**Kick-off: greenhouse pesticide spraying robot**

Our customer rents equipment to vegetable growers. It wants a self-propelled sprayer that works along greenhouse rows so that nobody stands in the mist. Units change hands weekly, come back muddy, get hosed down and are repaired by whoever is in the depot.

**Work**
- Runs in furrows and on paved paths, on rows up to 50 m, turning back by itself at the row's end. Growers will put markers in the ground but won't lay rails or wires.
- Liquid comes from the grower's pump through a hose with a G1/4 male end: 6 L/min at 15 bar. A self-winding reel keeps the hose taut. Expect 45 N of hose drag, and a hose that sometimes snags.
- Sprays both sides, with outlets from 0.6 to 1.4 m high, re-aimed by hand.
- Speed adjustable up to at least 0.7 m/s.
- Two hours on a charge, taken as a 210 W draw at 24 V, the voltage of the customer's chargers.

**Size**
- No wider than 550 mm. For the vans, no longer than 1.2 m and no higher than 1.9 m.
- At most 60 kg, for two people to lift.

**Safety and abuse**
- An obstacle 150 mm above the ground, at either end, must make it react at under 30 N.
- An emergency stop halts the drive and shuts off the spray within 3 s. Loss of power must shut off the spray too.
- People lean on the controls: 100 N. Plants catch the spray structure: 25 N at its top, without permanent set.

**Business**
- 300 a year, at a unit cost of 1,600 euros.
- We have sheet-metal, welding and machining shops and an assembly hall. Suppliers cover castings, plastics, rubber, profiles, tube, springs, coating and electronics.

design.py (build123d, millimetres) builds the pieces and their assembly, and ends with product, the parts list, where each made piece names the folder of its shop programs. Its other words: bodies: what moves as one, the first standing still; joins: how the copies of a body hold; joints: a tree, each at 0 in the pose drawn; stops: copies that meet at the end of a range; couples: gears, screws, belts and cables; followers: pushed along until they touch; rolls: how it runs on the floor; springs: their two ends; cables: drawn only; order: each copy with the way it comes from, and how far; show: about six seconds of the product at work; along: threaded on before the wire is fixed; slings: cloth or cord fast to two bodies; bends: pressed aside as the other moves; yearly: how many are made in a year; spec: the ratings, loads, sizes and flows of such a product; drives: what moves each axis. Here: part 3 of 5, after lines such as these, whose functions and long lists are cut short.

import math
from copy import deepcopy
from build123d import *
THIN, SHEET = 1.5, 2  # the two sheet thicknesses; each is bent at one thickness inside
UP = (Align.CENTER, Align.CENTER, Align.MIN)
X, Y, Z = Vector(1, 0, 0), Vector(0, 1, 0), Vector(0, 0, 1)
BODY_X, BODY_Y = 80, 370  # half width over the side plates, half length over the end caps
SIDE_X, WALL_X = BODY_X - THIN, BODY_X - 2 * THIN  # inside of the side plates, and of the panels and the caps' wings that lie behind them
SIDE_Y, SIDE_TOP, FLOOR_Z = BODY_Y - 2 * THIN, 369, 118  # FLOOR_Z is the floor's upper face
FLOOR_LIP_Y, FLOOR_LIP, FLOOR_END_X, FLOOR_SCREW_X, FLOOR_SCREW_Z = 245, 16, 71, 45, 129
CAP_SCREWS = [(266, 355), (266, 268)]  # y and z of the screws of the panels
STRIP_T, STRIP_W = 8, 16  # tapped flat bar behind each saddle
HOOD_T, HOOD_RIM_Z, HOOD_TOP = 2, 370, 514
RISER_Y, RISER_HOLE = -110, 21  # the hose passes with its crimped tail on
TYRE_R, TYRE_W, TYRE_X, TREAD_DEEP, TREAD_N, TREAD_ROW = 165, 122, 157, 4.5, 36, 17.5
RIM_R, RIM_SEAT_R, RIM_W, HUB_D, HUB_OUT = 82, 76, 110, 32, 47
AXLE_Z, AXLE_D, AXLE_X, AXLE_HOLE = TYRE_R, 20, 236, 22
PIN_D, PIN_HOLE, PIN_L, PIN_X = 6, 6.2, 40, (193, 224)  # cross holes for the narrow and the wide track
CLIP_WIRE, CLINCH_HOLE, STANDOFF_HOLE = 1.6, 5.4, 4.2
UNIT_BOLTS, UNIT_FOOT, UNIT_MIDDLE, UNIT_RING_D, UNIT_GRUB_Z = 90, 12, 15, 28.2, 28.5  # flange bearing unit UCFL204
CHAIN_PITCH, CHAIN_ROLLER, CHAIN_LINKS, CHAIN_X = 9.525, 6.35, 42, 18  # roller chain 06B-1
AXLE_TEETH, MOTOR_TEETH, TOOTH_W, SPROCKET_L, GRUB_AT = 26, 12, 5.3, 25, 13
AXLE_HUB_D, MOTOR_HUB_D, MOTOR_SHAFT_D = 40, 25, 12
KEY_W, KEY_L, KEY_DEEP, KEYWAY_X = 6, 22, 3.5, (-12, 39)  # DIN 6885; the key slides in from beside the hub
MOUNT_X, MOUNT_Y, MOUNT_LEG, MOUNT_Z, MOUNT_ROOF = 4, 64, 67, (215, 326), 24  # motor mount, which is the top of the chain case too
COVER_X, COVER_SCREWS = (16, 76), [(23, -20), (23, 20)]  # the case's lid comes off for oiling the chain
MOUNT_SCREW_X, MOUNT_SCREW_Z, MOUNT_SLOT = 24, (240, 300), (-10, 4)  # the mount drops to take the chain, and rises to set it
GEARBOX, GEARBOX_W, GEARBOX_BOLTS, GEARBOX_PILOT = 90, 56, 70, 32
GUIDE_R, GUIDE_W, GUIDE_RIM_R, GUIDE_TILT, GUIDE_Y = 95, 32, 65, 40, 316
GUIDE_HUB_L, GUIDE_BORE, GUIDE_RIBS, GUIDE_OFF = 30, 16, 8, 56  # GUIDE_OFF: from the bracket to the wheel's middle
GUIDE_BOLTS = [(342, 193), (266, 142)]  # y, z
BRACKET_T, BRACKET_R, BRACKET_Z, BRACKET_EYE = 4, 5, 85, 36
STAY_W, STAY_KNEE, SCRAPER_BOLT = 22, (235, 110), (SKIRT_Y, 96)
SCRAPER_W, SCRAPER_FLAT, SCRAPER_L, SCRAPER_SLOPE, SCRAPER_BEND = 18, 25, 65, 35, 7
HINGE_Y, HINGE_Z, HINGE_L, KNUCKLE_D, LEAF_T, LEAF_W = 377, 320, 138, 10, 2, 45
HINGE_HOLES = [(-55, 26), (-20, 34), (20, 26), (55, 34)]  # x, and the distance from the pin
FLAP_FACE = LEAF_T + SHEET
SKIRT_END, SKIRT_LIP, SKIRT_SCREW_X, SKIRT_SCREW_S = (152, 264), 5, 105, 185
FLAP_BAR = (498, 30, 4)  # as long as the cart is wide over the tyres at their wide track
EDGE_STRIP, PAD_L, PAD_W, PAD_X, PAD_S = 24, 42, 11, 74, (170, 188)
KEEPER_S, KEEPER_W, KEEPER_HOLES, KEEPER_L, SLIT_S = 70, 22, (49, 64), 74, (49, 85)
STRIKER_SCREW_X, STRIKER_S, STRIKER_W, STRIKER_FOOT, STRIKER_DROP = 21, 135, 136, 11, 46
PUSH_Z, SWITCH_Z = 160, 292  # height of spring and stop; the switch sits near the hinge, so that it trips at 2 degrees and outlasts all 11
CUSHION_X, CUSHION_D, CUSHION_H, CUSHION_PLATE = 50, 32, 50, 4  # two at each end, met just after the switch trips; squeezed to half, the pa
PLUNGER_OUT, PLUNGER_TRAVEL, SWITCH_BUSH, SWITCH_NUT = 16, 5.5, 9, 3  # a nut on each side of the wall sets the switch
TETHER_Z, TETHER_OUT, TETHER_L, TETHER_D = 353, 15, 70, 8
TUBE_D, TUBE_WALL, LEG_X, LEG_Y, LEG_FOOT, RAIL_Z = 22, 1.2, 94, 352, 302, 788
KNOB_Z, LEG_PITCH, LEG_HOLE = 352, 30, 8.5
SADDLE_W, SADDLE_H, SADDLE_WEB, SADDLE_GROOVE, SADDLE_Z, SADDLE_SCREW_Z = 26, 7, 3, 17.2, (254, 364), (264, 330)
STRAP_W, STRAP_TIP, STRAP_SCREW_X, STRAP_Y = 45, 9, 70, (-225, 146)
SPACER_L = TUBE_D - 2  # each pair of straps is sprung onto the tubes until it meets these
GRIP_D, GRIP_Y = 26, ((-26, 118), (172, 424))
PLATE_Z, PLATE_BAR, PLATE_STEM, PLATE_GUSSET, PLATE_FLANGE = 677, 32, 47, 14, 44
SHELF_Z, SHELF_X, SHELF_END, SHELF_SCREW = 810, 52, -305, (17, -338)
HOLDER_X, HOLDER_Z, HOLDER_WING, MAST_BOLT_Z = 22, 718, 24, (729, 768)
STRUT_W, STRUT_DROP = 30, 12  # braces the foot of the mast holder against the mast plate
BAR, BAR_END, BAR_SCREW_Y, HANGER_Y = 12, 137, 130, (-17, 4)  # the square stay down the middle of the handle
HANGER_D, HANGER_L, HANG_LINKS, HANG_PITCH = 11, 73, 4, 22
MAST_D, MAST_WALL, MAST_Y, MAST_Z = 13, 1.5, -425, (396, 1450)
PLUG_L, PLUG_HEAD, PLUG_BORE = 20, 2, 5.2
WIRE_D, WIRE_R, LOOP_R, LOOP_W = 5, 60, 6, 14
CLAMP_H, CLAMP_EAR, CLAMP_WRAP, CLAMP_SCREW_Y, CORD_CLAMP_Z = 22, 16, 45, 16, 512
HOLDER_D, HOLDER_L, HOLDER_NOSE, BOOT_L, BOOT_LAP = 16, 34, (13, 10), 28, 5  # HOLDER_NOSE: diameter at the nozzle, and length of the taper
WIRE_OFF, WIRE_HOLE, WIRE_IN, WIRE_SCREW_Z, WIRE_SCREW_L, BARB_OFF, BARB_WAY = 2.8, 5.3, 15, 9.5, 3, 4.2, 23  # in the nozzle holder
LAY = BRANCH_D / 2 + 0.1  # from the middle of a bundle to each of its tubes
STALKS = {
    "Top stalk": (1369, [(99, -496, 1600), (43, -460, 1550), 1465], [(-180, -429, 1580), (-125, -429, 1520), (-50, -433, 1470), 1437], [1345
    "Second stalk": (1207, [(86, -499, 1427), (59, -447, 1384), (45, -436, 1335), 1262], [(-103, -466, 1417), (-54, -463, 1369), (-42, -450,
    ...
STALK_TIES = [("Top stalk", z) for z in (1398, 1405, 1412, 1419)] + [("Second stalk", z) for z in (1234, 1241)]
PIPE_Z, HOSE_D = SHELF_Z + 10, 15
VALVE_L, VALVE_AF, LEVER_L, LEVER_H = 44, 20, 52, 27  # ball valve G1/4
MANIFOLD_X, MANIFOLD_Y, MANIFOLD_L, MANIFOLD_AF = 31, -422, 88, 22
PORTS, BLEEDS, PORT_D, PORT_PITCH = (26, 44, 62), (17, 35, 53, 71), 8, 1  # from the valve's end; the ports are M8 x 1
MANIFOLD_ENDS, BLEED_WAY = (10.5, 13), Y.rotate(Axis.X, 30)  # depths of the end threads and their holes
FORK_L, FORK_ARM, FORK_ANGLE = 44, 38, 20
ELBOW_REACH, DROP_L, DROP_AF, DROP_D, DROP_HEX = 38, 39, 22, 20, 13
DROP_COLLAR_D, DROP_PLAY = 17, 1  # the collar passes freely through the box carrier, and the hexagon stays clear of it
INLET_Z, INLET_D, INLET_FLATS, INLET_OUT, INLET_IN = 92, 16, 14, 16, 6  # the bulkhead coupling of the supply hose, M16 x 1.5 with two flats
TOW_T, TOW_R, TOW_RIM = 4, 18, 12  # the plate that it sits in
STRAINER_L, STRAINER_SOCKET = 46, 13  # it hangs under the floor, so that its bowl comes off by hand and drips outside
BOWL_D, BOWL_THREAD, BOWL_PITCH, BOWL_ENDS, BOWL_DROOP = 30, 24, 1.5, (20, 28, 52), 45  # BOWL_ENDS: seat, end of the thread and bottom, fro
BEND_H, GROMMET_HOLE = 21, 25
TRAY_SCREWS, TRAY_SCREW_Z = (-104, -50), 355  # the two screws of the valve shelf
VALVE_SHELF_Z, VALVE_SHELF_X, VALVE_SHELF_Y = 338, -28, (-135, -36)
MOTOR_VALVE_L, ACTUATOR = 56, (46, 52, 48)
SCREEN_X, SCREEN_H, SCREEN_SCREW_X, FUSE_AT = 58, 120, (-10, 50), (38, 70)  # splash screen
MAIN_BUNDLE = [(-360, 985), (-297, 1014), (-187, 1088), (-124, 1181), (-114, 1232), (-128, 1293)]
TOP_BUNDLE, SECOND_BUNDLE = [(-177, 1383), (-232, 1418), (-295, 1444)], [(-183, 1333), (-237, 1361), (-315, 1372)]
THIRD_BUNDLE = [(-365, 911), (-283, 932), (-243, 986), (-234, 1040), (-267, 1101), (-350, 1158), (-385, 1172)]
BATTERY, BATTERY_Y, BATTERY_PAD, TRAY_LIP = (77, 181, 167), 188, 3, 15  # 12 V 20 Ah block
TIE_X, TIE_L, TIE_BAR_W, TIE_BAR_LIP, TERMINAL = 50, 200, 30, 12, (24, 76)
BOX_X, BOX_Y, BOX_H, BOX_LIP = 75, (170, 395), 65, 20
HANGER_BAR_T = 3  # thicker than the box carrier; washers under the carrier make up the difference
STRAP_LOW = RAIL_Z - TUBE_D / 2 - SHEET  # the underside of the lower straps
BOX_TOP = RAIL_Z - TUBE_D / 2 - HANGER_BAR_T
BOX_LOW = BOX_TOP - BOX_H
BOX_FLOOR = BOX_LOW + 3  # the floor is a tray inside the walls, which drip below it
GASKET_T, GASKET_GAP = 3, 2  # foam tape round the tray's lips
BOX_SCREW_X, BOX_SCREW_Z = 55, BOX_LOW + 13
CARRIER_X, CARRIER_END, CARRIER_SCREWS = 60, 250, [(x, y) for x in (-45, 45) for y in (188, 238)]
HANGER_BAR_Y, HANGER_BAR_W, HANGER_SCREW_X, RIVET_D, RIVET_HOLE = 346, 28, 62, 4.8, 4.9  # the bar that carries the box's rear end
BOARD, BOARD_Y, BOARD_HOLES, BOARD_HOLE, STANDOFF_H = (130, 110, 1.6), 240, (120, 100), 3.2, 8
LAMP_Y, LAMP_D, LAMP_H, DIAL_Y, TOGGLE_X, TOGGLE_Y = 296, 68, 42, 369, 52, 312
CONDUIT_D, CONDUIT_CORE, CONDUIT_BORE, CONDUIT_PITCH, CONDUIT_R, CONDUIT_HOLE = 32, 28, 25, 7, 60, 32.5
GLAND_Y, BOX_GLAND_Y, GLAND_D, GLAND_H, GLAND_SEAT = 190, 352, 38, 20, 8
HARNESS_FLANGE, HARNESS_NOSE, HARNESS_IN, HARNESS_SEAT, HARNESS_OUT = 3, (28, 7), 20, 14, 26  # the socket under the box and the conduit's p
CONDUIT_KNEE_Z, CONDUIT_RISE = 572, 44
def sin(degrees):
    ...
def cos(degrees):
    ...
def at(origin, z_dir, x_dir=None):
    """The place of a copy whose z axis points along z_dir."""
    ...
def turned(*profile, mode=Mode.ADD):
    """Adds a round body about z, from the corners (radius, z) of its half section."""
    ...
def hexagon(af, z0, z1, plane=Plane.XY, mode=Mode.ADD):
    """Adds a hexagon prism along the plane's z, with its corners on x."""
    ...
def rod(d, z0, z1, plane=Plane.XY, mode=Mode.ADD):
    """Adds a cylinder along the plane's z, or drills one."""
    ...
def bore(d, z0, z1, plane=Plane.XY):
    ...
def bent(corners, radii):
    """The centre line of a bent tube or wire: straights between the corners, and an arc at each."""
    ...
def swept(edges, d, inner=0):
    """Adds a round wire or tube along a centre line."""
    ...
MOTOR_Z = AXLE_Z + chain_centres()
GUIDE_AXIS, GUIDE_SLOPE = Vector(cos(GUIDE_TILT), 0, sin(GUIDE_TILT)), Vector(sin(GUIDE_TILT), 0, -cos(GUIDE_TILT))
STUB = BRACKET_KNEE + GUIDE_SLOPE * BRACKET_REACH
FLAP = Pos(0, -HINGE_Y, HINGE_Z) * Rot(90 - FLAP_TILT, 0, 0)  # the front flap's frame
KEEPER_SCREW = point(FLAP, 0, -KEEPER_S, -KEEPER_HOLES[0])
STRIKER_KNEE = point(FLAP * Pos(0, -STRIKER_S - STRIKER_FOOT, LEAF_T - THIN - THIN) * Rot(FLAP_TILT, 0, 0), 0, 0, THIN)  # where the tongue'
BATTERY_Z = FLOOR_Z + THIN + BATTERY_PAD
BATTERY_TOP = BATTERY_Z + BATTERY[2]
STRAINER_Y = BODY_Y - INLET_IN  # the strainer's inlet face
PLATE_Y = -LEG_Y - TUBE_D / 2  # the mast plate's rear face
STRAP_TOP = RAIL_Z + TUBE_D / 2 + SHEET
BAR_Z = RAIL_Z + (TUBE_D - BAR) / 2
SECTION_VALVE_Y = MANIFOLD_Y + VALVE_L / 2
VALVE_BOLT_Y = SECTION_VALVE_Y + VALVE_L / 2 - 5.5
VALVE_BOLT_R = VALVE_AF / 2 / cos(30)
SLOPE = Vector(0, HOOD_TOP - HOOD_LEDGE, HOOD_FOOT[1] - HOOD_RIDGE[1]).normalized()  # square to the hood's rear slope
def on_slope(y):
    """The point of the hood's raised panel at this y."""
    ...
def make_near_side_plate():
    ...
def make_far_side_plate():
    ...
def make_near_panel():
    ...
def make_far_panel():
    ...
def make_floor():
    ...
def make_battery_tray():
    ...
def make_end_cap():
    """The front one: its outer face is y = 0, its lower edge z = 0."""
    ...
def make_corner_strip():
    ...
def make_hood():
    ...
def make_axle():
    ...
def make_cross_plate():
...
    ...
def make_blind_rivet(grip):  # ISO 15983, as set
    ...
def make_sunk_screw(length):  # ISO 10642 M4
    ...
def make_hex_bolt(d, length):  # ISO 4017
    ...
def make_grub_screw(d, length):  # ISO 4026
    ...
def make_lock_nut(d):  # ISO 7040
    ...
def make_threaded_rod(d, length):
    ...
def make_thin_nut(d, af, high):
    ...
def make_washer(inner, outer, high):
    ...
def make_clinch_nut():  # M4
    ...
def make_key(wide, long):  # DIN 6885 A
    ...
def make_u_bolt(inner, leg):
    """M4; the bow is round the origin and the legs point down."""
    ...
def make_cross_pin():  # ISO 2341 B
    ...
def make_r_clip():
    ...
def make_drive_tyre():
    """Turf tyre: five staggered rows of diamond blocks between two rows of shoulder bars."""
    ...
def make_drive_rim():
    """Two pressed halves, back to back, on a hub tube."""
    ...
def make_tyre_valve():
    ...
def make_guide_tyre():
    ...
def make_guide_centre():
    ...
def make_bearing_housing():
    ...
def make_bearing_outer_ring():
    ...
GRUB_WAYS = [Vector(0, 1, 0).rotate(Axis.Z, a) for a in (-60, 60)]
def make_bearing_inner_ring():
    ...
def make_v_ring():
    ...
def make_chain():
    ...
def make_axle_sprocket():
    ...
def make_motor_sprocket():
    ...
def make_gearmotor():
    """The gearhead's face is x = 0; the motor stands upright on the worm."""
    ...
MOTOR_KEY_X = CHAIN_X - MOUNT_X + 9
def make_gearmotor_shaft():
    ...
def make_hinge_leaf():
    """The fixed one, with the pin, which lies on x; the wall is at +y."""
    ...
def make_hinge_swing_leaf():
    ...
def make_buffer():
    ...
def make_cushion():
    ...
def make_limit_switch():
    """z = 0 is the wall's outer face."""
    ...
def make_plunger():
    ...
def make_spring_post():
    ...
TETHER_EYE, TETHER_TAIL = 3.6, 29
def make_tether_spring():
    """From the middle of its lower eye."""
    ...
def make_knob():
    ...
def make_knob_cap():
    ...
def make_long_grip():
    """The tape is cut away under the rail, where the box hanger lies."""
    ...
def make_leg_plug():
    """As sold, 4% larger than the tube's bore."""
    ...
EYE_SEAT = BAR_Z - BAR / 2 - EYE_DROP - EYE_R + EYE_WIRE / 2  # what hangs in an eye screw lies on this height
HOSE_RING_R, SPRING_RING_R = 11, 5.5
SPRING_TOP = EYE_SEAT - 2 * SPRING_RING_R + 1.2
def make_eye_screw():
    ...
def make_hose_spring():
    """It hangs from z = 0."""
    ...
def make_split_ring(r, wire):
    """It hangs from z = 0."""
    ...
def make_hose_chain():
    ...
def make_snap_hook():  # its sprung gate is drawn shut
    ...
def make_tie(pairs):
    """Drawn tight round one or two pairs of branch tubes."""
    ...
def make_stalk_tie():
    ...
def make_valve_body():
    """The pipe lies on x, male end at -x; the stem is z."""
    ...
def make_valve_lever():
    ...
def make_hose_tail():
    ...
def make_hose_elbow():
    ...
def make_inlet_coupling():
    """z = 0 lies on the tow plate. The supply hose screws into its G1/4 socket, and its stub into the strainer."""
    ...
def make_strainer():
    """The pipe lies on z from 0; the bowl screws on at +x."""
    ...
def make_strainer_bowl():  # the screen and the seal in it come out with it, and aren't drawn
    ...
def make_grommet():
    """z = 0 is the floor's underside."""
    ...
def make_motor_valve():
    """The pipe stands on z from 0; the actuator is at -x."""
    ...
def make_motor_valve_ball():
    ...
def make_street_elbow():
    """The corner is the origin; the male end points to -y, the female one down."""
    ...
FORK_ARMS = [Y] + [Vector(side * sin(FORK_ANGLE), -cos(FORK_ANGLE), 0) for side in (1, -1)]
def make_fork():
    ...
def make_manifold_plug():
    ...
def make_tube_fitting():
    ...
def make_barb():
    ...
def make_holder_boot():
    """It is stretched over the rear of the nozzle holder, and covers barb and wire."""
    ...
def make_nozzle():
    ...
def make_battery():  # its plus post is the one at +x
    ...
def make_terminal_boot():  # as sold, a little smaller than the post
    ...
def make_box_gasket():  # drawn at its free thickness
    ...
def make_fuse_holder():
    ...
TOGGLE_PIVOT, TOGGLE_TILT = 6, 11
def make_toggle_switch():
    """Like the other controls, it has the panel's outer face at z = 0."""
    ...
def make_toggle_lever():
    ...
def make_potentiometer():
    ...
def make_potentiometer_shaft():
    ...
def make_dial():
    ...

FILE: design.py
def make_lamp():
    with BuildPart() as lamp:
        with BuildSketch(Plane.XZ):
            with BuildLine():
                Polyline((0, LAMP_H), (0, -14), (11, -14), (11, 0), (LAMP_D / 2, 0), (LAMP_D / 2, LAMP_H - 12))
                TangentArc((0, LAMP_H), (LAMP_D / 2, LAMP_H - 12), tangent=(1, 0))
            make_face()
        revolve(axis=Axis.Z)
    return lamp.part


def make_panel_body(d, collar, high, deep, socket):
    """A push button's or a socket's body, which goes in from outside."""
    with BuildPart() as body:
        turned((0, -deep), (d / 2 - 1, -deep), (d / 2 - 1, -12), (d / 2, -12), (d / 2, 0), (collar / 2, 0), (collar / 2, high), (0, high))
        bore(socket, -8, high)
    return body.part


def make_socket_cap():  # as sold, a little smaller than the socket's collar
    with BuildPart() as cap:
        turned((0, 3), (9.3, 3), (9.3, 0), (11.5, 0), (11.5, 6), (3, 7), (3, 10), (0, 10))
    return cap.part


def make_stop_head():
    with BuildPart() as head:
        turned((0, 0), (8, 0), (8, 18), (15, 18), (15, 28), (11, 33), (0, 35))
    return head.part


def make_start_plunger():
    with BuildPart() as plunger:
        rod(12, 0, 7.3)
    return plunger.part


def conduit_mouth(seat, end):
    """Cuts the seat of the conduit's end, with a barb that drops behind the first rib."""
    r = CONDUIT_D / 2
    turned((0, seat), (r, seat), (r, seat + 4.6), (r - 0.6, seat + 4.6), (r, seat + 7.6), (r, end), (0, end), mode=Mode.SUBTRACT)


def make_gland():
    with BuildPart() as gland:
        rod(CONDUIT_D, -10, 0)
        hexagon(GLAND_D - 2, 0, 6)
        rod(GLAND_D, 6, GLAND_H)
        bore(CONDUIT_BORE, -10, GLAND_H)
        conduit_mouth(GLAND_SEAT, GLAND_H)
    return gland.part


def make_harness_socket():
    """z = 0 is the floor's underside, and +z is down; the wires are crimped in at the inner end."""
    d, long = HARNESS_NOSE
    with BuildPart() as socket:
        rod(GLAND_D, 0, HARNESS_FLANGE)
        rod(CONDUIT_D, -10, 0)
        rod(d, -HARNESS_IN, HARNESS_FLANGE + long)
        bore(d - 6, HARNESS_FLANGE, HARNESS_FLANGE + long)
        with Locations((d / 2 - 3, 0, HARNESS_FLANGE)):
            Box(3, 3, long, align=UP)  # the key
    return socket.part


def make_harness_plug():  # its coupling ring is drawn as one with it
    d, long = HARNESS_NOSE
    with BuildPart() as plug:
        rod(GLAND_D, HARNESS_FLANGE, HARNESS_OUT)
        chamfer(plug.edges().group_by(Axis.Z)[-1], 1)
        bore(d, HARNESS_FLANGE, HARNESS_FLANGE + long + 1)
        with BuildSketch(Plane.XY.offset(HARNESS_FLANGE + 1)):
            Circle(d / 2 - 3.2)
            with Locations((d / 2 - 3, 0)):
                Rectangle(3.4, 3.4, mode=Mode.SUBTRACT)
        extrude(amount=long)
        conduit_mouth(HARNESS_SEAT, HARNESS_OUT)
    return plug.part


def conduit_line():
    """From the hood up to the box."""
    foot = on_slope(GLAND_Y)
    return bent([foot + SLOPE * GLAND_SEAT, foot + SLOPE * CONDUIT_RISE, (0, BOX_GLAND_Y, CONDUIT_KNEE_Z), (0, BOX_GLAND_Y, BOX_FLOOR - HARNESS_SEAT)], [CONDUIT_R] * 2)


def make_conduit():
    line = Wire(conduit_line())
    with BuildPart() as conduit:
        swept(conduit_line(), CONDUIT_CORE, CONDUIT_BORE)
        run = line.length - CONDUIT_PITCH / 2 - 2
        n = round(run / CONDUIT_PITCH)
        ribs = [(1 + k * run / n) / line.length for k in range(n + 1)]
        add([at(line.position_at(u), line.tangent_at(u)) * make_washer(CONDUIT_CORE - 1.5, CONDUIT_D, CONDUIT_PITCH / 2) for u in ribs])
    return conduit.part


# Where the copies go
SIDES = (1, -1)  # near, far
ENDS = (Location(), Rot(0, 0, 180))  # front, rear: the rear is the front turned round
CORNERS = [(side, end) for end in (-1, 1) for side in SIDES]  # front near, front far, rear near, rear far


def on_side(x, spots, out=1):
    """Places at (y, z) on both sides of the cart, looking outward or inward."""
    return [at((side * x, y, z), X * side * out, Z) for y, z in spots for side in SIDES]


def at_corners(x, spots, out=1):
    return on_side(x, [(end * y, z) for y, z in spots for end in (-1, 1)], out)


def at_ends(places):
    return [end * place for end in ENDS for place in places]


def on_flap(spots, z, out=1):
    return [FLAP * at((x, -s, z), Z * out, X) for x, s in spots]


def on_cap(spots, z=0, out=1):
    """Places at (x, z) on the front end cap, `z` outside its face."""
    return [at((x, -BODY_Y - z, high), -Y * out, X) for x, high in spots]


def on_tongue(z, out=1):
    """A place on the striker's tongue, `z` nearer to the body than its inner face."""
    return at((0, STRIKER_KNEE.Y + z, PUSH_Z), Y * out, X)


def on_panel(name, z=0, out=1):
    where, normal, _ = PANEL[name]
    return at(Vector(where) + normal * z, normal * out, Y if abs(normal.X) else X)


def beside(spine, k, x, out):
    """A point of a bundle, moved across by x and away from the bundle's middle by `out`, and the bundle's heading there."""
    before, here, after = [Vector(0, *spine[min(max(n, 0), len(spine) - 1)]) for n in (k - 1, k, k + 1)]
    heading = (after - before).normalized()
    return [here + X * x + X.cross(heading) * out, heading]


def strand(spine, x, out=0):
    return [beside(spine, k, x, out) for k in range(len(spine))]


THIRD_LAY = (14, 6, LAY, 12, 12, LAY, 6)  # the third pair parts to let the main bundle through
TUBES = [  # for each nozzle, near then far: its manifold's port, whether that looks up or down, and the tube's way
    (0, 1, [(28, -440, 892), (14, -402, 950), *strand(MAIN_BUNDLE, LAY, -LAY), *strand(TOP_BUNDLE, LAY), (20, -379, 1462), (35, -432, 1495), (52, -458, 1545)]),
    (0, 1, [(-28, -440, 892), (-14, -402, 950), *strand(MAIN_BUNDLE, -LAY, -LAY), *strand(TOP_BUNDLE, -LAY), (-15, -347, 1467), (-60, -381, 1488), (-118, -414, 1518)]),
    (1, 1, [(29, -458, 895), (22, -412, 952), *strand(MAIN_BUNDLE, LAY, LAY), *strand(SECOND_BUNDLE, LAY), (30, -385, 1368), (48, -428, 1374)]),
    (1, 1, [(-29, -458, 895), (-22, -412, 952), *strand(MAIN_BUNDLE, -LAY, LAY), *strand(SECOND_BUNDLE, -LAY), (-22, -384, 1366), (-44, -438, 1364)]),
    (2, 1, [(36, -474, 876), (38, -425, 902), *[beside(THIRD_BUNDLE, k, x, 0) for k, x in enumerate(THIRD_LAY)], (14, -416, 1170)]),
    (2, 1, [(-36, -474, 876), (-38, -425, 902), *[beside(THIRD_BUNDLE, k, -x, 0) for k, x in enumerate(THIRD_LAY)], (-14, -412, 1188)]),
    (0, -1, [(32, -432, 752), (33, -408, 683), (32, -432, 628), (25, -477, 613), (20, -502, 660), (16, -484, 750), (12, -466, 820), (13, -444, 880), (13, -436, 915)]),
    (2, -1, [(-31, -503, 758), (-31, -517, 689), (-28, -490, 637), (-20, -452, 620), (-18, -440, 680), (-14, -458, 760), (-12, -460, 820), (-13, -440, 880), (-12, -424, 925)]),
    (1, -1, [(35, -462, 740), (36, -452, 675), (24, -462, 648), (12, -478, 680), (14, -490, 720)]),
    (1, -1, [(-31, -468, 740), (-34, -462, 675), (-22, -462, 650), (-10, -470, 690), (-14, -476, 722)]),
    (2, -1, [(31, -484, 735), (30, -488, 670), (29, -504, 586), (30, -520, 517), (42, -502, 445), (58, -468, 414), (76, -448, 420)]),
    (0, -1, [(-31, -452, 730), (-30, -444, 662), (-20, -402, 580), (6, -394, 490), (14, -408, 425), (-22, -412, 388), (-62, -442, 385)]),
]


def holder_place(k):
    """Nozzle holder k sits on the end of its wire, with its barb toward its tube."""
    corners = stalk_corners(list(STALKS)[k // 2])
    end, before = corners[:2] if k % 2 == 0 else corners[:-3:-1]
    along = (end - before).normalized()
    mouth = end - along * WIRE_IN
    toward = Vector(TUBES[k][2][-1]) - mouth
    across = (toward - along * toward.dot(along)).normalized()
    return at(mouth + across * WIRE_OFF, along, across)


def tie_place(spine, k):
    middle, heading = beside(spine, k, 0, 0)
    return at(middle, heading, heading.cross(X))


WHEELS = [at((side * TYRE_X, 0, AXLE_Z), X * side, Z) for side in SIDES]
UNITS = [at((side * SIDE_X, 0, AXLE_Z), -X * side, -Y * side) for side in SIDES]
STUBS = [at((side * STUB.X, end * GUIDE_Y, STUB.Z), (side * GUIDE_AXIS.X, 0, GUIDE_AXIS.Z), Y) for side, end in CORNERS]
GEARBOX_SPOTS = [(a * GEARBOX_BOLTS / 2, MOTOR_Z + b * GEARBOX_BOLTS / 2) for a in (-1, 1) for b in (-1, 1)]
MOUNT_SPOTS = [(Vector(MOUNT_SCREW_X, e * MOUNT_Y, z), Y * e) for e in (-1, 1) for z in MOUNT_SCREW_Z] + [(Vector(WALL_X, y, TRAY_SCREW_Z), X) for y in TRAY_SCREWS]
FLOOR_SPOTS, CUSHION_SPOTS = [(side * FLOOR_SCREW_X, FLOOR_SCREW_Z) for side in SIDES], [(side * CUSHION_X, PUSH_Z) for side in SIDES]
STRAINER = at((0, STRAINER_Y, INLET_Z), -Y, (-cos(BOWL_DROOP), 0, -sin(BOWL_DROOP)))
HARNESS = at((0, BOX_GLAND_Y, BOX_FLOOR), -Z)
DROP = Vector(0, STRAP_Y[1], STRAP_LOW - DROP_PLAY)
TIE_SPOTS = [(side * TIE_X, end * BATTERY_Y) for side, end in CORNERS]
SKIRT_SPOTS = [(k * SKIRT_SCREW_X, SKIRT_SCREW_S) for k in (-1, 0, 1)]
STRIKER_SPOTS = [(side * STRIKER_SCREW_X, STRIKER_S) for side in SIDES]
CAP_SPOTS = [(x, HINGE_Z + s) for x, s in HINGE_HOLES]
STRAP_SPOTS = [(side * STRAP_SCREW_X, y) for y in STRAP_Y for side in SIDES]
BOX_SPOTS = [((side * BOX_SCREW_X, BOX_Y[k], BOX_SCREW_Z), Y * (2 * k - 1)) for k in (0, 1) for side in SIDES]
BOARD_SPOTS = [(a * BOARD_HOLES[0] / 2, BOARD_Y + b * BOARD_HOLES[1] / 2) for a in (-1, 1) for b in (-1, 1)]
SCREEN_SPOTS = [(x, TRAY_SCREW_Z) for x in SCREEN_SCREW_X]
SCREEN_Y, FUSE = VALVE_SHELF_Y[1], (FUSE_AT[0], TRAY_SCREW_Z + FUSE_AT[1])
BOARD_Z = BOX_FLOOR + STANDOFF_H
MAST_BOLTS = [at((0, MAST_Y, z), -Y, X) for z in MAST_BOLT_Z]
VALVE_BOLTS = [Pos(side * MANIFOLD_X, VALVE_BOLT_Y, PIPE_Z) for side in SIDES]
MAST_LEG, VALVE_LEG = 18, 20  # the U-bolts' legs
U_BOLT_GRIPS = [(MAST_BOLTS[:1], MAST_D / 2, MAST_D / 2 + SHEET), (MAST_BOLTS[1:], MAST_D / 2, MAST_D / 2), (VALVE_BOLTS, VALVE_BOLT_R, VALVE_AF / 2)]
MANIFOLDS = [at((side * MANIFOLD_X, MANIFOLD_Y, PIPE_Z), Z * side, -Y) for side in SIDES]
MAIN_VALVE_Y = STRAP_Y[1] - ELBOW_REACH - VALVE_L / 2
VALVES = [*[at((side * MANIFOLD_X, SECTION_VALVE_Y, PIPE_Z), Z, Y) for side in SIDES], at(DROP - Z * (DROP_L + VALVE_L / 2), X, -Z), at((0, MAIN_VALVE_Y, PIPE_Z), Z, Y)]
FORK = Vector(0, MAIN_VALVE_Y - VALVE_L / 2 - FORK_L, PIPE_Z)
MOTOR_VALVE = Vector(0, RISER_Y, VALVE_SHELF_Z + SHEET)
TAILS = [*[valve * at((VALVE_L / 2, 0, 0), X) for valve in VALVES[:3]], *[at(FORK + arm * FORK_ARM, arm) for arm in FORK_ARMS[1:]], Pos(MOTOR_VALVE + Z * MOTOR_VALVE_L)]
CLAMPS = [Pos(0, MAST_Y, s[0]) for s in STALKS.values()] + [Pos(0, MAST_Y, CORD_CLAMP_Z) * Rot(0, 0, -90)]
HOLDERS = [holder_place(k) for k in range(len(TUBES))]
TOGGLES = ("main", "direction", "spray")
TETHER = Vector(0, -BODY_Y - LEAF_T - SHEET - TETHER_OUT, TETHER_Z + TETHER_EYE - 2.5)

PLACES = {
    "Floor": [Pos(0, 0, FLOOR_Z - THIN)],
    "Near side plate": [Pos(SIDE_X, 0, 0)],
    "Far side plate": [Pos(-BODY_X, 0, 0)],
    "Near panel": [Pos(WALL_X, 0, 0)],
    "Far panel": [Pos(-SIDE_X, 0, 0)],
    "Cross plate": at_ends([Pos(0, MOUNT_Y, 0)]),
    "Battery tray": at_ends([Pos(0, -BATTERY_Y, FLOOR_Z)]),
    "End cap": at_ends([Pos(0, -BODY_Y, FLOOR_Z)]),
    "Corner strip": [Pos(side * (WALL_X - STRIP_T / 2), end * LEG_Y, 0) for side, end in CORNERS],
    "Cap screw": at_corners(BODY_X, CAP_SCREWS) + on_cap(FLOOR_SPOTS),
    "Cap nut": at_corners(WALL_X, CAP_SCREWS, -1) + on_cap(FLOOR_SPOTS, -2 * THIN, -1),
    "Hood": [Pos(0, 0, HOOD_RIM_Z)],
    # drive
    "Bearing housing": UNITS, "Bearing outer ring": UNITS, "Bearing inner ring": UNITS,
    "Bearing grub screw": [unit * at(direction * (AXLE_D / 2 + 5) + Z * (UNIT_GRUB_Z + 0.5), direction) for unit in UNITS for direction in GRUB_WAYS],
    "Bearing bolt": at_corners(BODY_X, [(UNIT_BOLTS / 2, AXLE_Z)]),
    "Bearing washer": at_corners(SIDE_X - UNIT_FOOT, [(UNIT_BOLTS / 2, AXLE_Z)], -1),
    "Bearing nut": at_corners(SIDE_X - UNIT_FOOT - 2, [(UNIT_BOLTS / 2, AXLE_Z)], -1),
    "Axle": [Pos(0, 0, AXLE_Z)],
    "V-ring": on_side(BODY_X, [(0, AXLE_Z)]),
    "Axle sprocket": [at((CHAIN_X, 0, AXLE_Z), X, Z)],
    "Axle key": [Pos(KEYWAY_X[1] - KEY_L / 2, 0, AXLE_Z + AXLE_D / 2 - KEY_DEEP)],
    "Axle set screw": [Pos(CHAIN_X + GRUB_AT, 0, AXLE_Z + AXLE_D / 2 - KEY_DEEP + KEY_W + 8)],
    "Motor mount": [Pos(MOUNT_X, 0, 0)],

    "Gearmotor": [Pos(MOUNT_X, 0, MOTOR_Z)], "Gearmotor shaft": [Pos(MOUNT_X, 0, MOTOR_Z)],
    "Motor screw": [at((MOUNT_X + SHEET, y, z), X) for y, z in GEARBOX_SPOTS],
    "Motor key": [at((MOUNT_X + MOTOR_KEY_X, 0, MOTOR_Z - MOTOR_SHAFT_D / 2 + 2.5), -Z, X)],
    "Motor sprocket": [at((CHAIN_X, 0, MOTOR_Z), X, -Z)],
    "Motor set screw": [at((CHAIN_X + GRUB_AT, 0, MOTOR_Z - MOTOR_SHAFT_D / 2 - 1.5 - 5), -Z)],
    "Chain": [at((CHAIN_X, 0, AXLE_Z), X, Z)],
    "Chain cover": [Pos(0, 0, MOUNT_Z[1])],
    "Cover screw": [Pos(x, y, MOUNT_Z[1] + SHEET) for x, y in COVER_SCREWS],
    "Cover nut": [at((x, y, MOUNT_Z[1] - SHEET), -Z) for x, y in COVER_SCREWS],
    "Mount screw": [at(where + out * THIN, out) for where, out in MOUNT_SPOTS],
    "Mount nut": [at(where - out * SHEET, -out) for where, out in MOUNT_SPOTS],
    "Drive tyre": WHEELS, "Drive rim": WHEELS, "Tyre valve": WHEELS,
    "Cross pin": [at((side * PIN_X[0], HUB_D / 2, AXLE_Z), Y, Z) for side in SIDES],
    "R-clip": [at((side * PIN_X[0], -(HUB_D + CLIP_WIRE) / 2, AXLE_Z), Y, Z) for side in SIDES],
    # guide wheels
    "Guide bracket": at_ends([Pos(WALL_X, -GUIDE_Y, BRACKET_Z)]),
    "Mirrored guide bracket": at_ends([Pos(WALL_X, GUIDE_Y, BRACKET_Z)]),
    "Guide stay": [Pos(side * (BODY_X + SHEET / 2), 0, 0) * Rot(0, 0, 90 - 90 * end) for side, end in CORNERS],
    "Bracket washer": at_corners(BODY_X, GUIDE_BOLTS[:1]) + at_corners(BODY_X + SHEET, GUIDE_BOLTS[1:]),
    "Bracket bolt": at_corners(BODY_X + 2, GUIDE_BOLTS[:1]) + at_corners(BODY_X + SHEET + 2, GUIDE_BOLTS[1:]),
    "Bracket nut": at_corners(WALL_X - BRACKET_T, GUIDE_BOLTS, -1),
    "Scraper": [at((side * (BODY_X + SHEET), end * SCRAPER_BOLT[0], SCRAPER_BOLT[1]), X * side, Vector(0, -end * cos(SCRAPER_SLOPE), -sin(SCRAPER_SLOPE)).cross(X * side)) for side, end in CORNERS],
    "Scraper bolt": at_corners(BODY_X + SHEET + THIN, [SCRAPER_BOLT]),
    "Scraper nut": at_corners(SIDE_X, [SCRAPER_BOLT], -1),
    "Guide sleeve": STUBS,
    "Guide tyre": [stub * Pos(0, 0, GUIDE_OFF) for stub in STUBS], "Guide centre": [stub * Pos(0, 0, GUIDE_OFF) for stub in STUBS],
    "Stub washer": [stub * Pos(0, 0, SLEEVE_L) for stub in STUBS],
    "Stub bolt": [stub * Pos(0, 0, SLEEVE_L + 2) for stub in STUBS],
    "Stub nut": [stub * at((0, 0, -BRACKET_T), -Z) for stub in STUBS],
    # flaps
    "Hinge leaf": at_ends([Pos(0, -HINGE_Y, HINGE_Z)]), "Hinge swing leaf": at_ends([FLAP]),
    "Hinge screw": at_ends(on_cap(CAP_SPOTS, LEAF_T)),
    "Hinge nut": at_ends(on_cap(CAP_SPOTS, -THIN, -1)),
    "Flap": [FLAP], "Rear flap": [ENDS[1] * FLAP],
    "Flap screw": at_ends(on_flap(HINGE_HOLES, FLAP_FACE)),
    "Flap nut": at_ends(on_flap(HINGE_HOLES, 0, -1)),
    "Skirt": [FLAP],
    "Flap bar": on_flap([(0, SKIRT_SCREW_S)], FLAP_FACE + SHEET) + [ENDS[1] * place for place in on_flap([(0, SKIRT_SCREW_S)], FLAP_FACE)],
    "Flap bar screw": on_flap(SKIRT_SPOTS, FLAP_FACE + SHEET + FLAP_BAR[2]) + [ENDS[1] * place for place in on_flap(SKIRT_SPOTS, FLAP_FACE + FLAP_BAR[2])],
    "Flap bar nut": at_ends(on_flap(SKIRT_SPOTS, LEAF_T, -1)),
    "Edge strip": on_flap([(0, SKIRT_END[1] - EDGE_STRIP)], FLAP_FACE + SHEET),
    "Flap pad": [ENDS[1] * place for place in on_flap([(side * PAD_X, s) for side in SIDES for s in PAD_S], LEAF_T, -1)],
    "Striker": at_ends(on_flap([(0, STRIKER_S)], LEAF_T - THIN)),
    "Striker screw": at_ends(on_flap(STRIKER_SPOTS, FLAP_FACE)),
    "Striker nut": at_ends(on_flap(STRIKER_SPOTS, LEAF_T - THIN, -1)),
    "Spring seat": at_ends([on_tongue(0)]),
    "Seat screw": at_ends([on_tongue(-THIN, -1)]),
    "Flap spring": at_ends(on_cap([(0, PUSH_Z)])),
    "Buffer": at_ends(on_cap([(0, PUSH_Z)])),
    "Buffer nut": at_ends(on_cap([(0, PUSH_Z)], -THIN, -1)),
    "Cushion": at_ends(on_cap(CUSHION_SPOTS)),
    "Cushion nut": at_ends(on_cap(CUSHION_SPOTS, -THIN, -1)),
    "Limit switch": at_ends(on_cap([(0, SWITCH_Z)])), "Switch plunger": at_ends(on_cap([(0, SWITCH_Z)])),
    "Switch nut": at_ends(on_cap([(0, SWITCH_Z)], -THIN - SWITCH_NUT) + on_cap([(0, SWITCH_Z)])),
    "Keeper": at_ends(on_flap([(0, KEEPER_S)], FLAP_FACE)),
    "Keeper screw": at_corners(BODY_X + THIN, [(-KEEPER_SCREW.Y, KEEPER_SCREW.Z)]),
    "Keeper nut": at_corners(WALL_X, [(-KEEPER_SCREW.Y, KEEPER_SCREW.Z)], -1),
    "Anchor pad": at_ends(on_cap([(0, TETHER_Z)], LEAF_T)),
    "Spring post": at_ends(on_cap([(0, TETHER_Z)], LEAF_T + SHEET)),
    "Post nut": at_ends(on_cap([(0, TETHER_Z)], -THIN, -1)),
    "Tether spring": [Pos(TETHER)],
    # inside
    "Tow plate": [at((0, BODY_Y, INLET_Z), Y, -X)],
    "Tow screw": [ENDS[1] * place for place in on_cap(FLOOR_SPOTS, TOW_T)],
    "Tow nut": [ENDS[1] * place for place in on_cap(FLOOR_SPOTS, -2 * THIN, -1)],
    "Inlet coupling": [at((0, BODY_Y + TOW_T, INLET_Z), Y, -X)],
    "Inlet nut": [at((0, BODY_Y, INLET_Z), -Y, X)],
    "Inlet elbow": [at((0, STRAINER_Y - STRAINER_L, INLET_Z), -Y, Z)],
    "Grommet": [Pos(0, STRAINER_Y - STRAINER_L - BEND_H, FLOOR_Z - THIN)],
    "Strainer": [STRAINER], "Strainer bowl": [STRAINER * at((0, 0, STRAINER_L / 2), X)],
    "Valve shelf": [Pos(0, 0, VALVE_SHELF_Z)],
    "Motor valve": [Pos(MOTOR_VALVE)], "Motor valve ball": [Pos(MOTOR_VALVE + Z * MOTOR_VALVE_L / 2)],
    "Hose elbow": [at((0, RISER_Y, VALVE_SHELF_Z), -Z, (-1, 1, 0))],
    "Hose tail": TAILS,
    "Splash screen": [Pos(0, SCREEN_Y, TRAY_SCREW_Z)],
    "Fuse holder": [at((FUSE[0], SCREEN_Y + SHEET, FUSE[1] - 18), Y, X)],
    "Screen screw": [at((x, SCREEN_Y - SHEET, z), -Y) for x, z in SCREEN_SPOTS] + [at((FUSE[0], SCREEN_Y, FUSE[1]), -Y)],
    "Screen nut": [at((x, SCREEN_Y + SHEET, z), Y) for x, z in SCREEN_SPOTS] + [at((FUSE[0], SCREEN_Y + SHEET + 3, FUSE[1]), Y)],
    "Battery pad": at_ends([Pos(0, -BATTERY_Y, FLOOR_Z + THIN)]),
    "Battery": at_ends([Pos(0, -BATTERY_Y, BATTERY_Z)]),
    "Plus boot": at_ends([Pos(TERMINAL[0], -BATTERY_Y - TERMINAL[1], BATTERY_TOP)]),
    "Minus boot": at_ends([Pos(-TERMINAL[0], -BATTERY_Y - TERMINAL[1], BATTERY_TOP)]),
    "Battery bar": at_ends([Pos(0, -BATTERY_Y, BATTERY_TOP)]),
    "Battery rod": [at((x, y, FLOOR_Z - THIN - 10), -Z) for x, y in TIE_SPOTS],
    "Battery nut": [at((x, y, z), out) for z, out in ((FLOOR_Z - THIN, -Z), (BATTERY_TOP + THIN, Z)) for x, y in TIE_SPOTS],
    # handle
    "Saddle": [Pos(side * BODY_X, end * LEG_Y, 0) * Rot(0, 0, 90 - 90 * side) for side, end in CORNERS],
    "Saddle screw": at_corners(BODY_X + SADDLE_WEB - 0.1, [(LEG_Y, z) for z in SADDLE_SCREW_Z]),
    "Knob": at_corners(LEG_X + TUBE_D / 2, [(LEG_Y, KNOB_Z)]), "Knob cap": at_corners(LEG_X + TUBE_D / 2, [(LEG_Y, KNOB_Z)]),
    "Hoop": [Pos(side * LEG_X, 0, 0) for side in SIDES],
    "Leg plug": [Pos(side * LEG_X, end * LEG_Y, LEG_FOOT) for side, end in CORNERS],
    "Short grip": [at((side * LEG_X, GRIP_Y[0][0], RAIL_Z), Y) for side in SIDES],
    "Long grip": [at((side * LEG_X, GRIP_Y[1][0], RAIL_Z), Y, X) for side in SIDES],
    "Front strap": [at((0, STRAP_Y[0], RAIL_Z + k * TUBE_D / 2), Z * k, X) for k in (1, -1)],
    "Rear strap": [Pos(0, STRAP_Y[1], RAIL_Z + TUBE_D / 2)],
    "Box carrier": [at((0, STRAP_Y[1], RAIL_Z - TUBE_D / 2), -Z, -X)],
    "Mast plate": [at((0, PLATE_Y, PLATE_Z), -Y, X)],
    "Leg strap": [at((0, PLATE_Y + TUBE_D, PLATE_Z), Y, X)],
    "Strap screw": [Pos(x, y, STRAP_TOP) for x, y in STRAP_SPOTS] + [at((side * STRAP_SCREW_X, PLATE_Y - SHEET, PLATE_Z), -Y) for side in SIDES],
    "Strap spacer": [at((x, y, RAIL_Z - TUBE_D / 2), Z) for x, y in STRAP_SPOTS] + [at((side * STRAP_SCREW_X, PLATE_Y + TUBE_D, PLATE_Z), -Y) for side in SIDES],
    "Strap nut": [at((x, y, STRAP_LOW), -Z) for x, y in STRAP_SPOTS] + [at((side * STRAP_SCREW_X, PLATE_Y + TUBE_D + SHEET, PLATE_Z), Y) for side in SIDES],
    "Mast stay": [Pos(0, 0, BAR_Z)],
    "Stay screw": [Pos(0, y, STRAP_TOP) for y in (STRAP_Y[0], BAR_SCREW_Y)],
    "Stay end screw": [at((0, PLATE_Y - SHEET, BAR_Z), -Y)],
    "Eye screw": [at((0, y, BAR_Z - BAR / 2), -Z, X) for y in HANGER_Y],
    "Spring ring": [Pos(0, HANGER_Y[0], EYE_SEAT)],
    "Hose spring": [Pos(0, HANGER_Y[0], SPRING_TOP)],
    "Spring cap": [Pos(0, HANGER_Y[0], SPRING_TOP - 13.4 - HANGER_L)],
    "Hose ring": [Pos(0, HANGER_Y[0], SPRING_TOP - 26.5 - HANGER_L)],
    "Hose chain": [Pos(0, HANGER_Y[1], EYE_SEAT)],
    "Snap hook": [Pos(0, HANGER_Y[1], EYE_SEAT - HANG_LINKS * HANG_PITCH)],
    # mast
    "Mast holder": [Pos(0, MAST_Y + MAST_D / 2, SHELF_Z)],
    "Shelf screw": [Pos(side * SHELF_SCREW[0], SHELF_SCREW[1], SHELF_Z) for side in SIDES],
    "Shelf nut": [at((side * SHELF_SCREW[0], SHELF_SCREW[1], SHELF_Z - 2 * SHEET), -Z) for side in SIDES],
    "Mast strut": [Pos(0, sum(STRUT_Y) / 2, MAST_BOLT_Z[0] - STRUT_DROP)],
    "Strut screw": [at((0, PLATE_Y, MAST_BOLT_Z[0]), Y)], "Strut nut": [at((0, STRUT_Y[1] - SHEET, MAST_BOLT_Z[0]), -Y, X)],
    "Mast": [Pos(0, MAST_Y, MAST_Z[0])],
    "Mast U-bolt": MAST_BOLTS, "Valve U-bolt": VALVE_BOLTS,
    "U-bolt nut": [bolt * at((side * (r + 2), 0, -deep - SHEET), -Z, Y) for bolts, r, deep in U_BOLT_GRIPS for bolt in bolts for side in SIDES],
    "Mast plug": [at((0, MAST_Y, MAST_Z[1] + PLUG_HEAD), -Z)],
    "Guard ring": [Pos(0, MAST_Y, MAST_Z[1])],
    **{name: [clamp] for name, clamp in zip(STALKS, CLAMPS)},
    "Stalk clamp": CLAMPS,
    "Clamp screw": [clamp * at((CLAMP_GAP + THIN, CLAMP_SCREW_Y, 0), X) for clamp in CLAMPS],
    "Clamp nut": [clamp * at((-CLAMP_GAP - THIN, CLAMP_SCREW_Y, 0), -X, Z) for clamp in CLAMPS],
    "Stalk tie": [Pos(0, MAST_Y, z) for _, z in STALK_TIES],
    "Nozzle holder": HOLDERS,
    "Wire screw": [holder * at((-WIRE_OFF - WIRE_D / 2 - WIRE_SCREW_L, 0, WIRE_SCREW_Z), -X) for holder in HOLDERS],
    "Holder boot": HOLDERS,
    "Barb": [holder * at((BARB_OFF, 0, 0), -Z, Y) for holder in HOLDERS],
    "Nozzle": [holder * Pos(0, 0, HOLDER_L) for holder in HOLDERS],
    "Bundle tie": [tie_place(MAIN_BUNDLE, k) for k in (0, 1, 2, 4, 5)],
    "Tube tie": [tie_place(spine, k) for spine, k in ((TOP_BUNDLE, 0), (TOP_BUNDLE, 2), (SECOND_BUNDLE, 1), (THIRD_BUNDLE, 2), (THIRD_BUNDLE, 5))],
    # liquid on the handle
    "Manifold": MANIFOLDS,
    "Manifold plug": [m * at((MANIFOLD_L, 0, 0), X, Y) for m in MANIFOLDS],
    "Tube fitting": [at((SIDES[k % 2] * MANIFOLD_X, MANIFOLD_Y - PORTS[port], PIPE_Z + up * MANIFOLD_AF / 2), Z * up, X) for k, (port, up, _) in enumerate(TUBES)],
    "Bleed screw": [m * at(X * x + BLEED_WAY * MANIFOLD_AF / 2, BLEED_WAY) for m in MANIFOLDS for x in BLEEDS],
    "Valve body": VALVES, "Green lever": VALVES[:3], "Red lever": VALVES[3:],
    "Fork": [Pos(FORK)],
    "Street elbow": [Pos(0, STRAP_Y[1], PIPE_Z)],
    "Drop pipe": [Pos(DROP)],
    # control box
    "Control box": [Pos(0, BOX_MIDDLE, BOX_TOP)],
    "Box hanger": [Pos(0, HANGER_BAR_Y, BOX_TOP)],
    "Hanger rivet": [at((side * LEG_X, HANGER_BAR_Y, BOX_TOP), -Z) for side in SIDES],
    "Carrier washer": [Pos(x, y, BOX_TOP) for x, y in CARRIER_SCREWS],
    "Carrier screw": [Pos(x, y, BOX_TOP + HANGER_BAR_T) for x, y in TOP_SCREWS],
    "Carrier nut": [at((x, y, BOX_TOP - THIN), -Z) for x, y in TOP_SCREWS],
    "Box floor": [Pos(0, BOX_MIDDLE, BOX_FLOOR)],
    "Box gasket": [Pos(0, BOX_MIDDLE, BOX_FLOOR + 2 * THIN)],
    "Clinch nut": [at(Vector(where) - out * (2 * THIN + GASKET_GAP), -out) for where, out in BOX_SPOTS],
    "Box screw": [at(Vector(where) + out * THIN * (out.Y < 0), out) for where, out in BOX_SPOTS],
    "Apron strip": [at((0, BOX_Y[0], BOX_LOW), -Y, X)],
    "Apron": [at((0, BOX_Y[0] - THIN, BOX_LOW), -Y, X)],
    "Standoff": [Pos(x, y, BOX_FLOOR) for x, y in BOARD_SPOTS],
    "Board": [Pos(0, BOARD_Y, BOARD_Z)],
    "Board screw": [Pos(x, y, BOARD_Z + BOARD[2]) for x, y in BOARD_SPOTS],
    "Toggle switch": [on_panel(name) for name in TOGGLES], "Toggle nut": [on_panel(name) for name in TOGGLES],
    "Toggle lever": [on_panel(name, TOGGLE_PIVOT) * Rot(0, -TOGGLE_TILT, 0) for name in TOGGLES],
    "Potentiometer": [on_panel("dial")], "Potentiometer shaft": [on_panel("dial")], "Potentiometer nut": [on_panel("dial")], "Dial": [on_panel("dial")],
    "Lamp": [on_panel("lamp")], "Lamp nut": [on_panel("lamp", -THIN, -1)],
    "Stop button": [on_panel("stop")], "Stop head": [on_panel("stop")], "Stop nut": [on_panel("stop", -THIN, -1)],
    "Start button": [on_panel("start")], "Start plunger": [on_panel("start", -5)], "Start nut": [on_panel("start", -THIN, -1)],
    "Charging socket": [on_panel("socket")], "Socket nut": [on_panel("socket", -THIN, -1)], "Socket cap": [on_panel("socket")],
    "Gland": [at(on_slope(GLAND_Y), SLOPE)],
    "Gland nut": [at(on_slope(GLAND_Y) - SLOPE * HOOD_T, -SLOPE)],
    "Harness socket": [HARNESS], "Harness plug": [HARNESS], "Harness nut": [Pos(0, BOX_GLAND_Y, BOX_FLOOR + THIN)],
    "Conduit": [Location()],
}


def placed(name, shape):
    return [place * shape for place in PLACES[name]]


if __name__ == "__main__":
    assembly = Compound(children=[
        *placed("Floor", make_floor()),  # Floor
        *placed("Near side plate", make_near_side_plate()),  # Near side plate
        *placed("Far side plate", make_far_side_plate()),  # Far side plate
        *placed("Near panel", make_near_panel()),  # Near panel
        *placed("Far panel", make_far_panel()),  # Far panel
        *placed("Cross plate", make_cross_plate()),  # Cross plate
        *placed("Battery tray", make_battery_tray()),  # Battery tray
        *placed("End cap", make_end_cap()),  # End cap
        *placed("Corner strip", make_corner_strip()),  # Corner strip
        *placed("Cap screw", make_washered_screw(6, 14)),  # Cap screw
        *placed("Cap nut", make_lock_nut(6)),  # Cap nut
        *placed("Hood", make_hood()),  # Hood
        *placed("Bearing housing", make_bearing_housing()),  # Bearing housing
        *placed("Bearing outer ring", make_bearing_outer_ring()),  # Bearing outer ring
        *placed("Bearing inner ring", make_bearing_inner_ring()),  # Bearing inner ring
        *placed("Bearing grub screw", make_grub_screw(5, 5)),  # Bearing grub screw
        *placed("Bearing bolt", make_hex_bolt(10, 30)),  # Bearing bolt
        *placed("Bearing washer", make_washer(10.5, 20, 2)),  # Bearing washer
        *placed("Bearing nut", make_lock_nut(10)),  # Bearing nut
        *placed("Axle", make_axle()),  # Axle
        *placed("V-ring", make_v_ring()),  # V-ring
        *placed("Axle sprocket", make_axle_sprocket()),  # Axle sprocket
        *placed("Axle key", make_key(KEY_W, KEY_L)),  # Axle key
        *placed("Axle set screw", make_grub_screw(6, 8)),  # Axle set screw
        *placed("Motor mount", make_motor_mount()),  # Motor mount
        *placed("Gearmotor", make_gearmotor()),  # Gearmotor
        *placed("Gearmotor shaft", make_gearmotor_shaft()),  # Gearmotor shaft
        *placed("Motor screw", make_button_screw(6, 12)),  # Motor screw
        *placed("Motor key", make_key(4, 20)),  # Motor key
        *placed("Motor sprocket", make_motor_sprocket()),  # Motor sprocket
        *placed("Motor set screw", make_grub_screw(4, 5)),  # Motor set screw
        *placed("Chain", make_chain()),  # Chain
        *placed("Chain cover", make_chain_cover()),  # Chain cover
        *placed("Cover screw", make_button_screw(4, 8)),  # Cover screw
        *placed("Cover nut", make_clinch_nut()),  # Cover nut
        *placed("Mount screw", make_washered_screw(6, 14)),  # Mount screw
        *placed("Mount nut", make_lock_nut(6)),  # Mount nut
        *placed("Drive tyre", make_drive_tyre()),  # Drive tyre
        *placed("Drive rim", make_drive_rim()),  # Drive rim
        *placed("Tyre valve", make_tyre_valve()),  # Tyre valve
        *placed("Cross pin", make_cross_pin()),  # Cross pin
        *placed("R-clip", make_r_clip()),  # R-clip
        *placed("Guide bracket", make_guide_bracket()),  # Guide bracket
        *placed("Mirrored guide bracket", make_mirrored_guide_bracket()),  # Mirrored guide bracket
        *placed("Guide stay", make_guide_stay()),  # Guide stay
        *placed("Bracket washer", make_washer(10.5, 20, 2)),  # Bracket washer
        *placed("Bracket bolt", make_hex_bolt(10, 25)),  # Bracket bolt
        *placed("Bracket nut", make_lock_nut(10)),  # Bracket nut
        *placed("Scraper", make_scraper()),  # Scraper
        *placed("Scraper bolt", make_hex_bolt(8, 16)),  # Scraper bolt
        *placed("Scraper nut", make_lock_nut(8)),  # Scraper nut
        *placed("Guide sleeve", make_guide_sleeve()),  # Guide sleeve
        *placed("Guide tyre", make_guide_tyre()),  # Guide tyre
        *placed("Guide centre", make_guide_centre()),  # Guide centre
        *placed("Stub washer", make_washer(10.5, 20, 2)),  # Stub washer
        *placed("Stub bolt", make_hex_bolt(10, 90)),  # Stub bolt
        *placed("Stub nut", make_lock_nut(10)),  # Stub nut
        *placed("Hinge leaf", make_hinge_leaf()),  # Hinge leaf
        *placed("Hinge swing leaf", make_hinge_swing_leaf()),  # Hinge swing leaf
        *placed("Hinge screw", make_washered_screw(6, 14)),  # Hinge screw
        *placed("Hinge nut", make_lock_nut(6)),  # Hinge nut
        *placed("Flap", make_flap()),  # Flap
        *placed("Rear flap", make_flap()),  # Rear flap
        *placed("Flap screw", make_washered_screw(6, 14)),  # Flap screw
        *placed("Flap nut", make_lock_nut(6)),  # Flap nut
        *placed("Skirt", make_skirt()),  # Skirt
        *placed("Flap bar", make_flap_bar()),  # Flap bar
        *placed("Flap bar screw", make_button_screw(6, 16)),  # Flap bar screw
        *placed("Flap bar nut", make_lock_nut(6)),  # Flap bar nut
        *placed("Edge strip", make_edge_strip()),  # Edge strip
        *placed("Flap pad", make_flap_pad()),  # Flap pad
        *placed("Striker", make_striker()),  # Striker
        *placed("Striker screw", make_washered_screw(4, 12)),  # Striker screw
        *placed("Striker nut", make_lock_nut(4)),  # Striker nut
        *placed("Spring seat", make_spring_seat()),  # Spring seat
        *placed("Seat screw", make_button_screw(5, 12)),  # Seat screw
        *placed("Flap spring", make_flap_spring()),  # Flap spring
        *placed("Buffer", make_buffer()),  # Buffer
        *placed("Buffer nut", make_lock_nut(6)),  # Buffer nut
        *placed("Cushion", make_cushion()),  # Cushion
        *placed("Cushion nut", make_lock_nut(6)),  # Cushion nut
        *placed("Limit switch", make_limit_switch()),  # Limit switch
        *placed("Switch plunger", make_plunger()),  # Switch plunger
        *placed("Switch nut", make_thin_nut(12, 14, SWITCH_NUT)),  # Switch nut
        *placed("Keeper", make_keeper()),  # Keeper
        *placed("Keeper screw", make_button_screw(6, 14)),  # Keeper screw
        *placed("Keeper nut", make_lock_nut(6)),  # Keeper nut
        *placed("Anchor pad", make_anchor_pad()),  # Anchor pad
        *placed("Spring post", make_spring_post()),  # Spring post
        *placed("Post nut", make_lock_nut(5)),  # Post nut
        *placed("Tether spring", make_tether_spring()),  # Tether spring
        *placed("Tow plate", make_tow_plate()),  # Tow plate
        *placed("Tow screw", make_hex_bolt(6, 16)),  # Tow screw
        *placed("Tow nut", make_lock_nut(6)),  # Tow nut
        *placed("Inlet coupling", make_inlet_coupling()),  # Inlet coupling
        *placed("Inlet nut", make_thin_nut(INLET_D, 22, 5)),  # Inlet nut
        *placed("Inlet elbow", make_hose_elbow()),  # Inlet elbow
        *placed("Grommet", make_grommet()),  # Grommet
        *placed("Strainer", make_strainer()),  # Strainer
        *placed("Strainer bowl", make_strainer_bowl()),  # Strainer bowl
        *placed("Valve shelf", make_valve_shelf()),  # Valve shelf
        *placed("Motor valve", make_motor_valve()),  # Motor valve
        *placed("Motor valve ball", make_motor_valve_ball()),  # Motor valve ball
        *placed("Hose elbow", make_hose_elbow()),  # Hose elbow
        *placed("Hose tail", make_hose_tail()),  # Hose tail
        *placed("Splash screen", make_splash_screen()),  # Splash screen
        *placed("Fuse holder", make_fuse_holder()),  # Fuse holder
        *placed("Screen screw", make_button_screw(4, 12)),  # Screen screw
        *placed("Screen nut", make_lock_nut(4)),  # Screen nut
        *placed("Battery pad", make_battery_pad()),  # Battery pad
        *placed("Battery", make_battery()),  # Battery
        *placed("Plus boot", make_terminal_boot()),  # Plus boot
        *placed("Minus boot", make_terminal_boot()),  # Minus boot
        *placed("Battery bar", make_battery_bar()),  # Battery bar
        *placed("Battery rod", make_threaded_rod(6, TIE_L)),  # Battery rod
        *placed("Battery nut", make_lock_nut(6)),  # Battery nut
        *placed("Saddle", make_saddle()),  # Saddle
        *placed("Saddle screw", make_sunk_screw(12)),  # Saddle screw
        *placed("Knob", make_knob()),  # Knob
        *placed("Knob cap", make_knob_cap()),  # Knob cap
        *placed("Hoop", make_hoop()),  # Hoop
        *placed("Leg plug", make_leg_plug()),  # Leg plug
        *placed("Short grip", make_washer(TUBE_D, GRIP_D, GRIP_Y[0][1] - GRIP_Y[0][0])),  # Short grip
        *placed("Long grip", make_long_grip()),  # Long grip
        *placed("Front strap", make_front_strap()),  # Front strap
        *placed("Rear strap", make_rear_strap()),  # Rear strap
        *placed("Box carrier", make_box_carrier()),  # Box carrier
        *placed("Mast plate", make_mast_plate()),  # Mast plate
        *placed("Leg strap", make_leg_strap()),  # Leg strap
        *placed("Strap screw", make_button_screw(6, 35)),  # Strap screw
        *placed("Strap spacer", make_washer(6.4, 10, SPACER_L)),  # Strap spacer
        *placed("Strap nut", make_lock_nut(6)),  # Strap nut
        *placed("Mast stay", make_mast_stay()),  # Mast stay
        *placed("Stay screw", make_button_screw(5, 12)),  # Stay screw
        *placed("Stay end screw", make_button_screw(6, 14)),  # Stay end screw
        *placed("Eye screw", make_eye_screw()),  # Eye screw
        *placed("Hose spring", make_hose_spring()),  # Hose spring
        *placed("Spring cap", make_washer(HANGER_D, HANGER_D + 2, 5)),  # Spring cap
        *placed("Spring ring", make_split_ring(SPRING_RING_R, 1.2)),  # Spring ring
        *placed("Hose ring", make_split_ring(HOSE_RING_R, 1.6)),  # Hose ring
        *placed("Hose chain", make_hose_chain()),  # Hose chain
        *placed("Snap hook", make_snap_hook()),  # Snap hook
        *placed("Mast holder", make_mast_holder()),  # Mast holder
        *placed("Shelf screw", make_button_screw(6, 12)),  # Shelf screw
        *placed("Shelf nut", make_lock_nut(6)),  # Shelf nut
        *placed("Mast strut", make_mast_strut()),  # Mast strut
        *placed("Strut screw", make_button_screw(5, 12)),  # Strut screw
        *placed("Strut nut", make_lock_nut(5)),  # Strut nut
        *placed("Mast", make_mast()),  # Mast

        *placed("Mast U-bolt", make_u_bolt(MAST_D / 2, MAST_LEG)),  # Mast U-bolt
        *placed("Valve U-bolt", make_u_bolt(VALVE_BOLT_R, VALVE_LEG)),  # Valve U-bolt
        *placed("U-bolt nut", make_lock_nut(4)),  # U-bolt nut
        *placed("Mast plug", make_mast_plug()),  # Mast plug
        *placed("Guard ring", make_guard_ring()),  # Guard ring
        *placed("Top stalk", make_top_stalk()),  # Top stalk
        *placed("Second stalk", make_second_stalk()),  # Second stalk
        *placed("Third stalk", make_third_stalk()),  # Third stalk
        *placed("Fourth stalk", make_fourth_stalk()),  # Fourth stalk
        *placed("Fifth stalk", make_fifth_stalk()),  # Fifth stalk
        *placed("Bottom stalk", make_bottom_stalk()),  # Bottom stalk
        *placed("Stalk clamp", make_stalk_clamp()),  # Stalk clamp
        *placed("Clamp screw", make_button_screw(5, 16)),  # Clamp screw
        *placed("Clamp nut", make_lock_nut(5)),  # Clamp nut
        *placed("Stalk tie", make_stalk_tie()),  # Stalk tie
        *placed("Nozzle holder", make_nozzle_holder()),  # Nozzle holder
        *placed("Wire screw", make_grub_screw(4, WIRE_SCREW_L)),  # Wire screw
        *placed("Holder boot", make_holder_boot()),  # Holder boot
        *placed("Barb", make_barb()),  # Barb
        *placed("Nozzle", make_nozzle()),  # Nozzle
        *placed("Bundle tie", make_tie(2)),  # Bundle tie
        *placed("Tube tie", make_tie(1)),  # Tube tie
        *placed("Manifold", make_manifold()),  # Manifold
        *placed("Manifold plug", make_manifold_plug()),  # Manifold plug
        *placed("Tube fitting", make_tube_fitting()),  # Tube fitting
        *placed("Bleed screw", make_button_screw(4, 6)),  # Bleed screw
        *placed("Valve body", make_valve_body()),  # Valve body
        *placed("Green lever", make_valve_lever()),  # Green lever
        *placed("Red lever", make_valve_lever()),  # Red lever
        *placed("Fork", make_fork()),  # Fork
        *placed("Street elbow", make_street_elbow()),  # Street elbow
        *placed("Drop pipe", make_drop_pipe()),  # Drop pipe
        *placed("Control box", make_control_box()),  # Control box
        *placed("Box hanger", make_box_hanger()),  # Box hanger
        *placed("Hanger rivet", make_blind_rivet(HANGER_BAR_T + TUBE_WALL)),  # Hanger rivet
        *placed("Carrier washer", make_washer(5.3, 10, HANGER_BAR_T - SHEET)),  # Carrier washer
        *placed("Carrier screw", make_button_screw(5, 12)),  # Carrier screw
        *placed("Carrier nut", make_lock_nut(5)),  # Carrier nut
        *placed("Box floor", make_box_floor()),  # Box floor
        *placed("Box gasket", make_box_gasket()),  # Box gasket
        *placed("Clinch nut", make_clinch_nut()),  # Clinch nut
        *placed("Box screw", make_button_screw(4, 10)),  # Box screw
        *placed("Apron strip", make_apron_strip()),  # Apron strip
        *placed("Apron", make_apron()),  # Apron
        *placed("Standoff", make_washer(3, STANDOFF_HOLE, STANDOFF_H)),  # Standoff
        *placed("Board", make_board()),  # Board
        *placed("Board screw", make_button_screw(3, 6)),  # Board screw
        *placed("Toggle switch", make_toggle_switch()),  # Toggle switch
        *placed("Toggle nut", make_thin_nut(12, 16, 9)),  # Toggle nut
        *placed("Toggle lever", make_toggle_lever()),  # Toggle lever
        *placed("Potentiometer", make_potentiometer()),  # Potentiometer
        *placed("Potentiometer shaft", make_potentiometer_shaft()),  # Potentiometer shaft
        *placed("Potentiometer nut", make_thin_nut(7, 10, 2.5)),  # Potentiometer nut
        *placed("Dial", make_dial()),  # Dial
        *placed("Lamp", make_lamp()),  # Lamp
        *placed("Lamp nut", make_thin_nut(22, 27, 5)),  # Lamp nut
        *placed("Stop button", make_panel_body(22, 29.5, 11, 40, 16.2)),  # Stop button
        *placed("Stop head", make_stop_head()),  # Stop head
        *placed("Stop nut", make_thin_nut(22, 27, 5)),  # Stop nut
        *placed("Start button", make_panel_body(16, 18, 2, 26, 12.1)),  # Start button
        *placed("Start plunger", make_start_plunger()),  # Start plunger
        *placed("Start nut", make_thin_nut(16, 18, 3)),  # Start nut
        *placed("Charging socket", make_panel_body(16, 19, 3, 16, 12)),  # Charging socket
        *placed("Socket nut", make_thin_nut(16, 18, 3)),  # Socket nut
        *placed("Socket cap", make_socket_cap()),  # Socket cap
        *placed("Gland", make_gland()),  # Gland
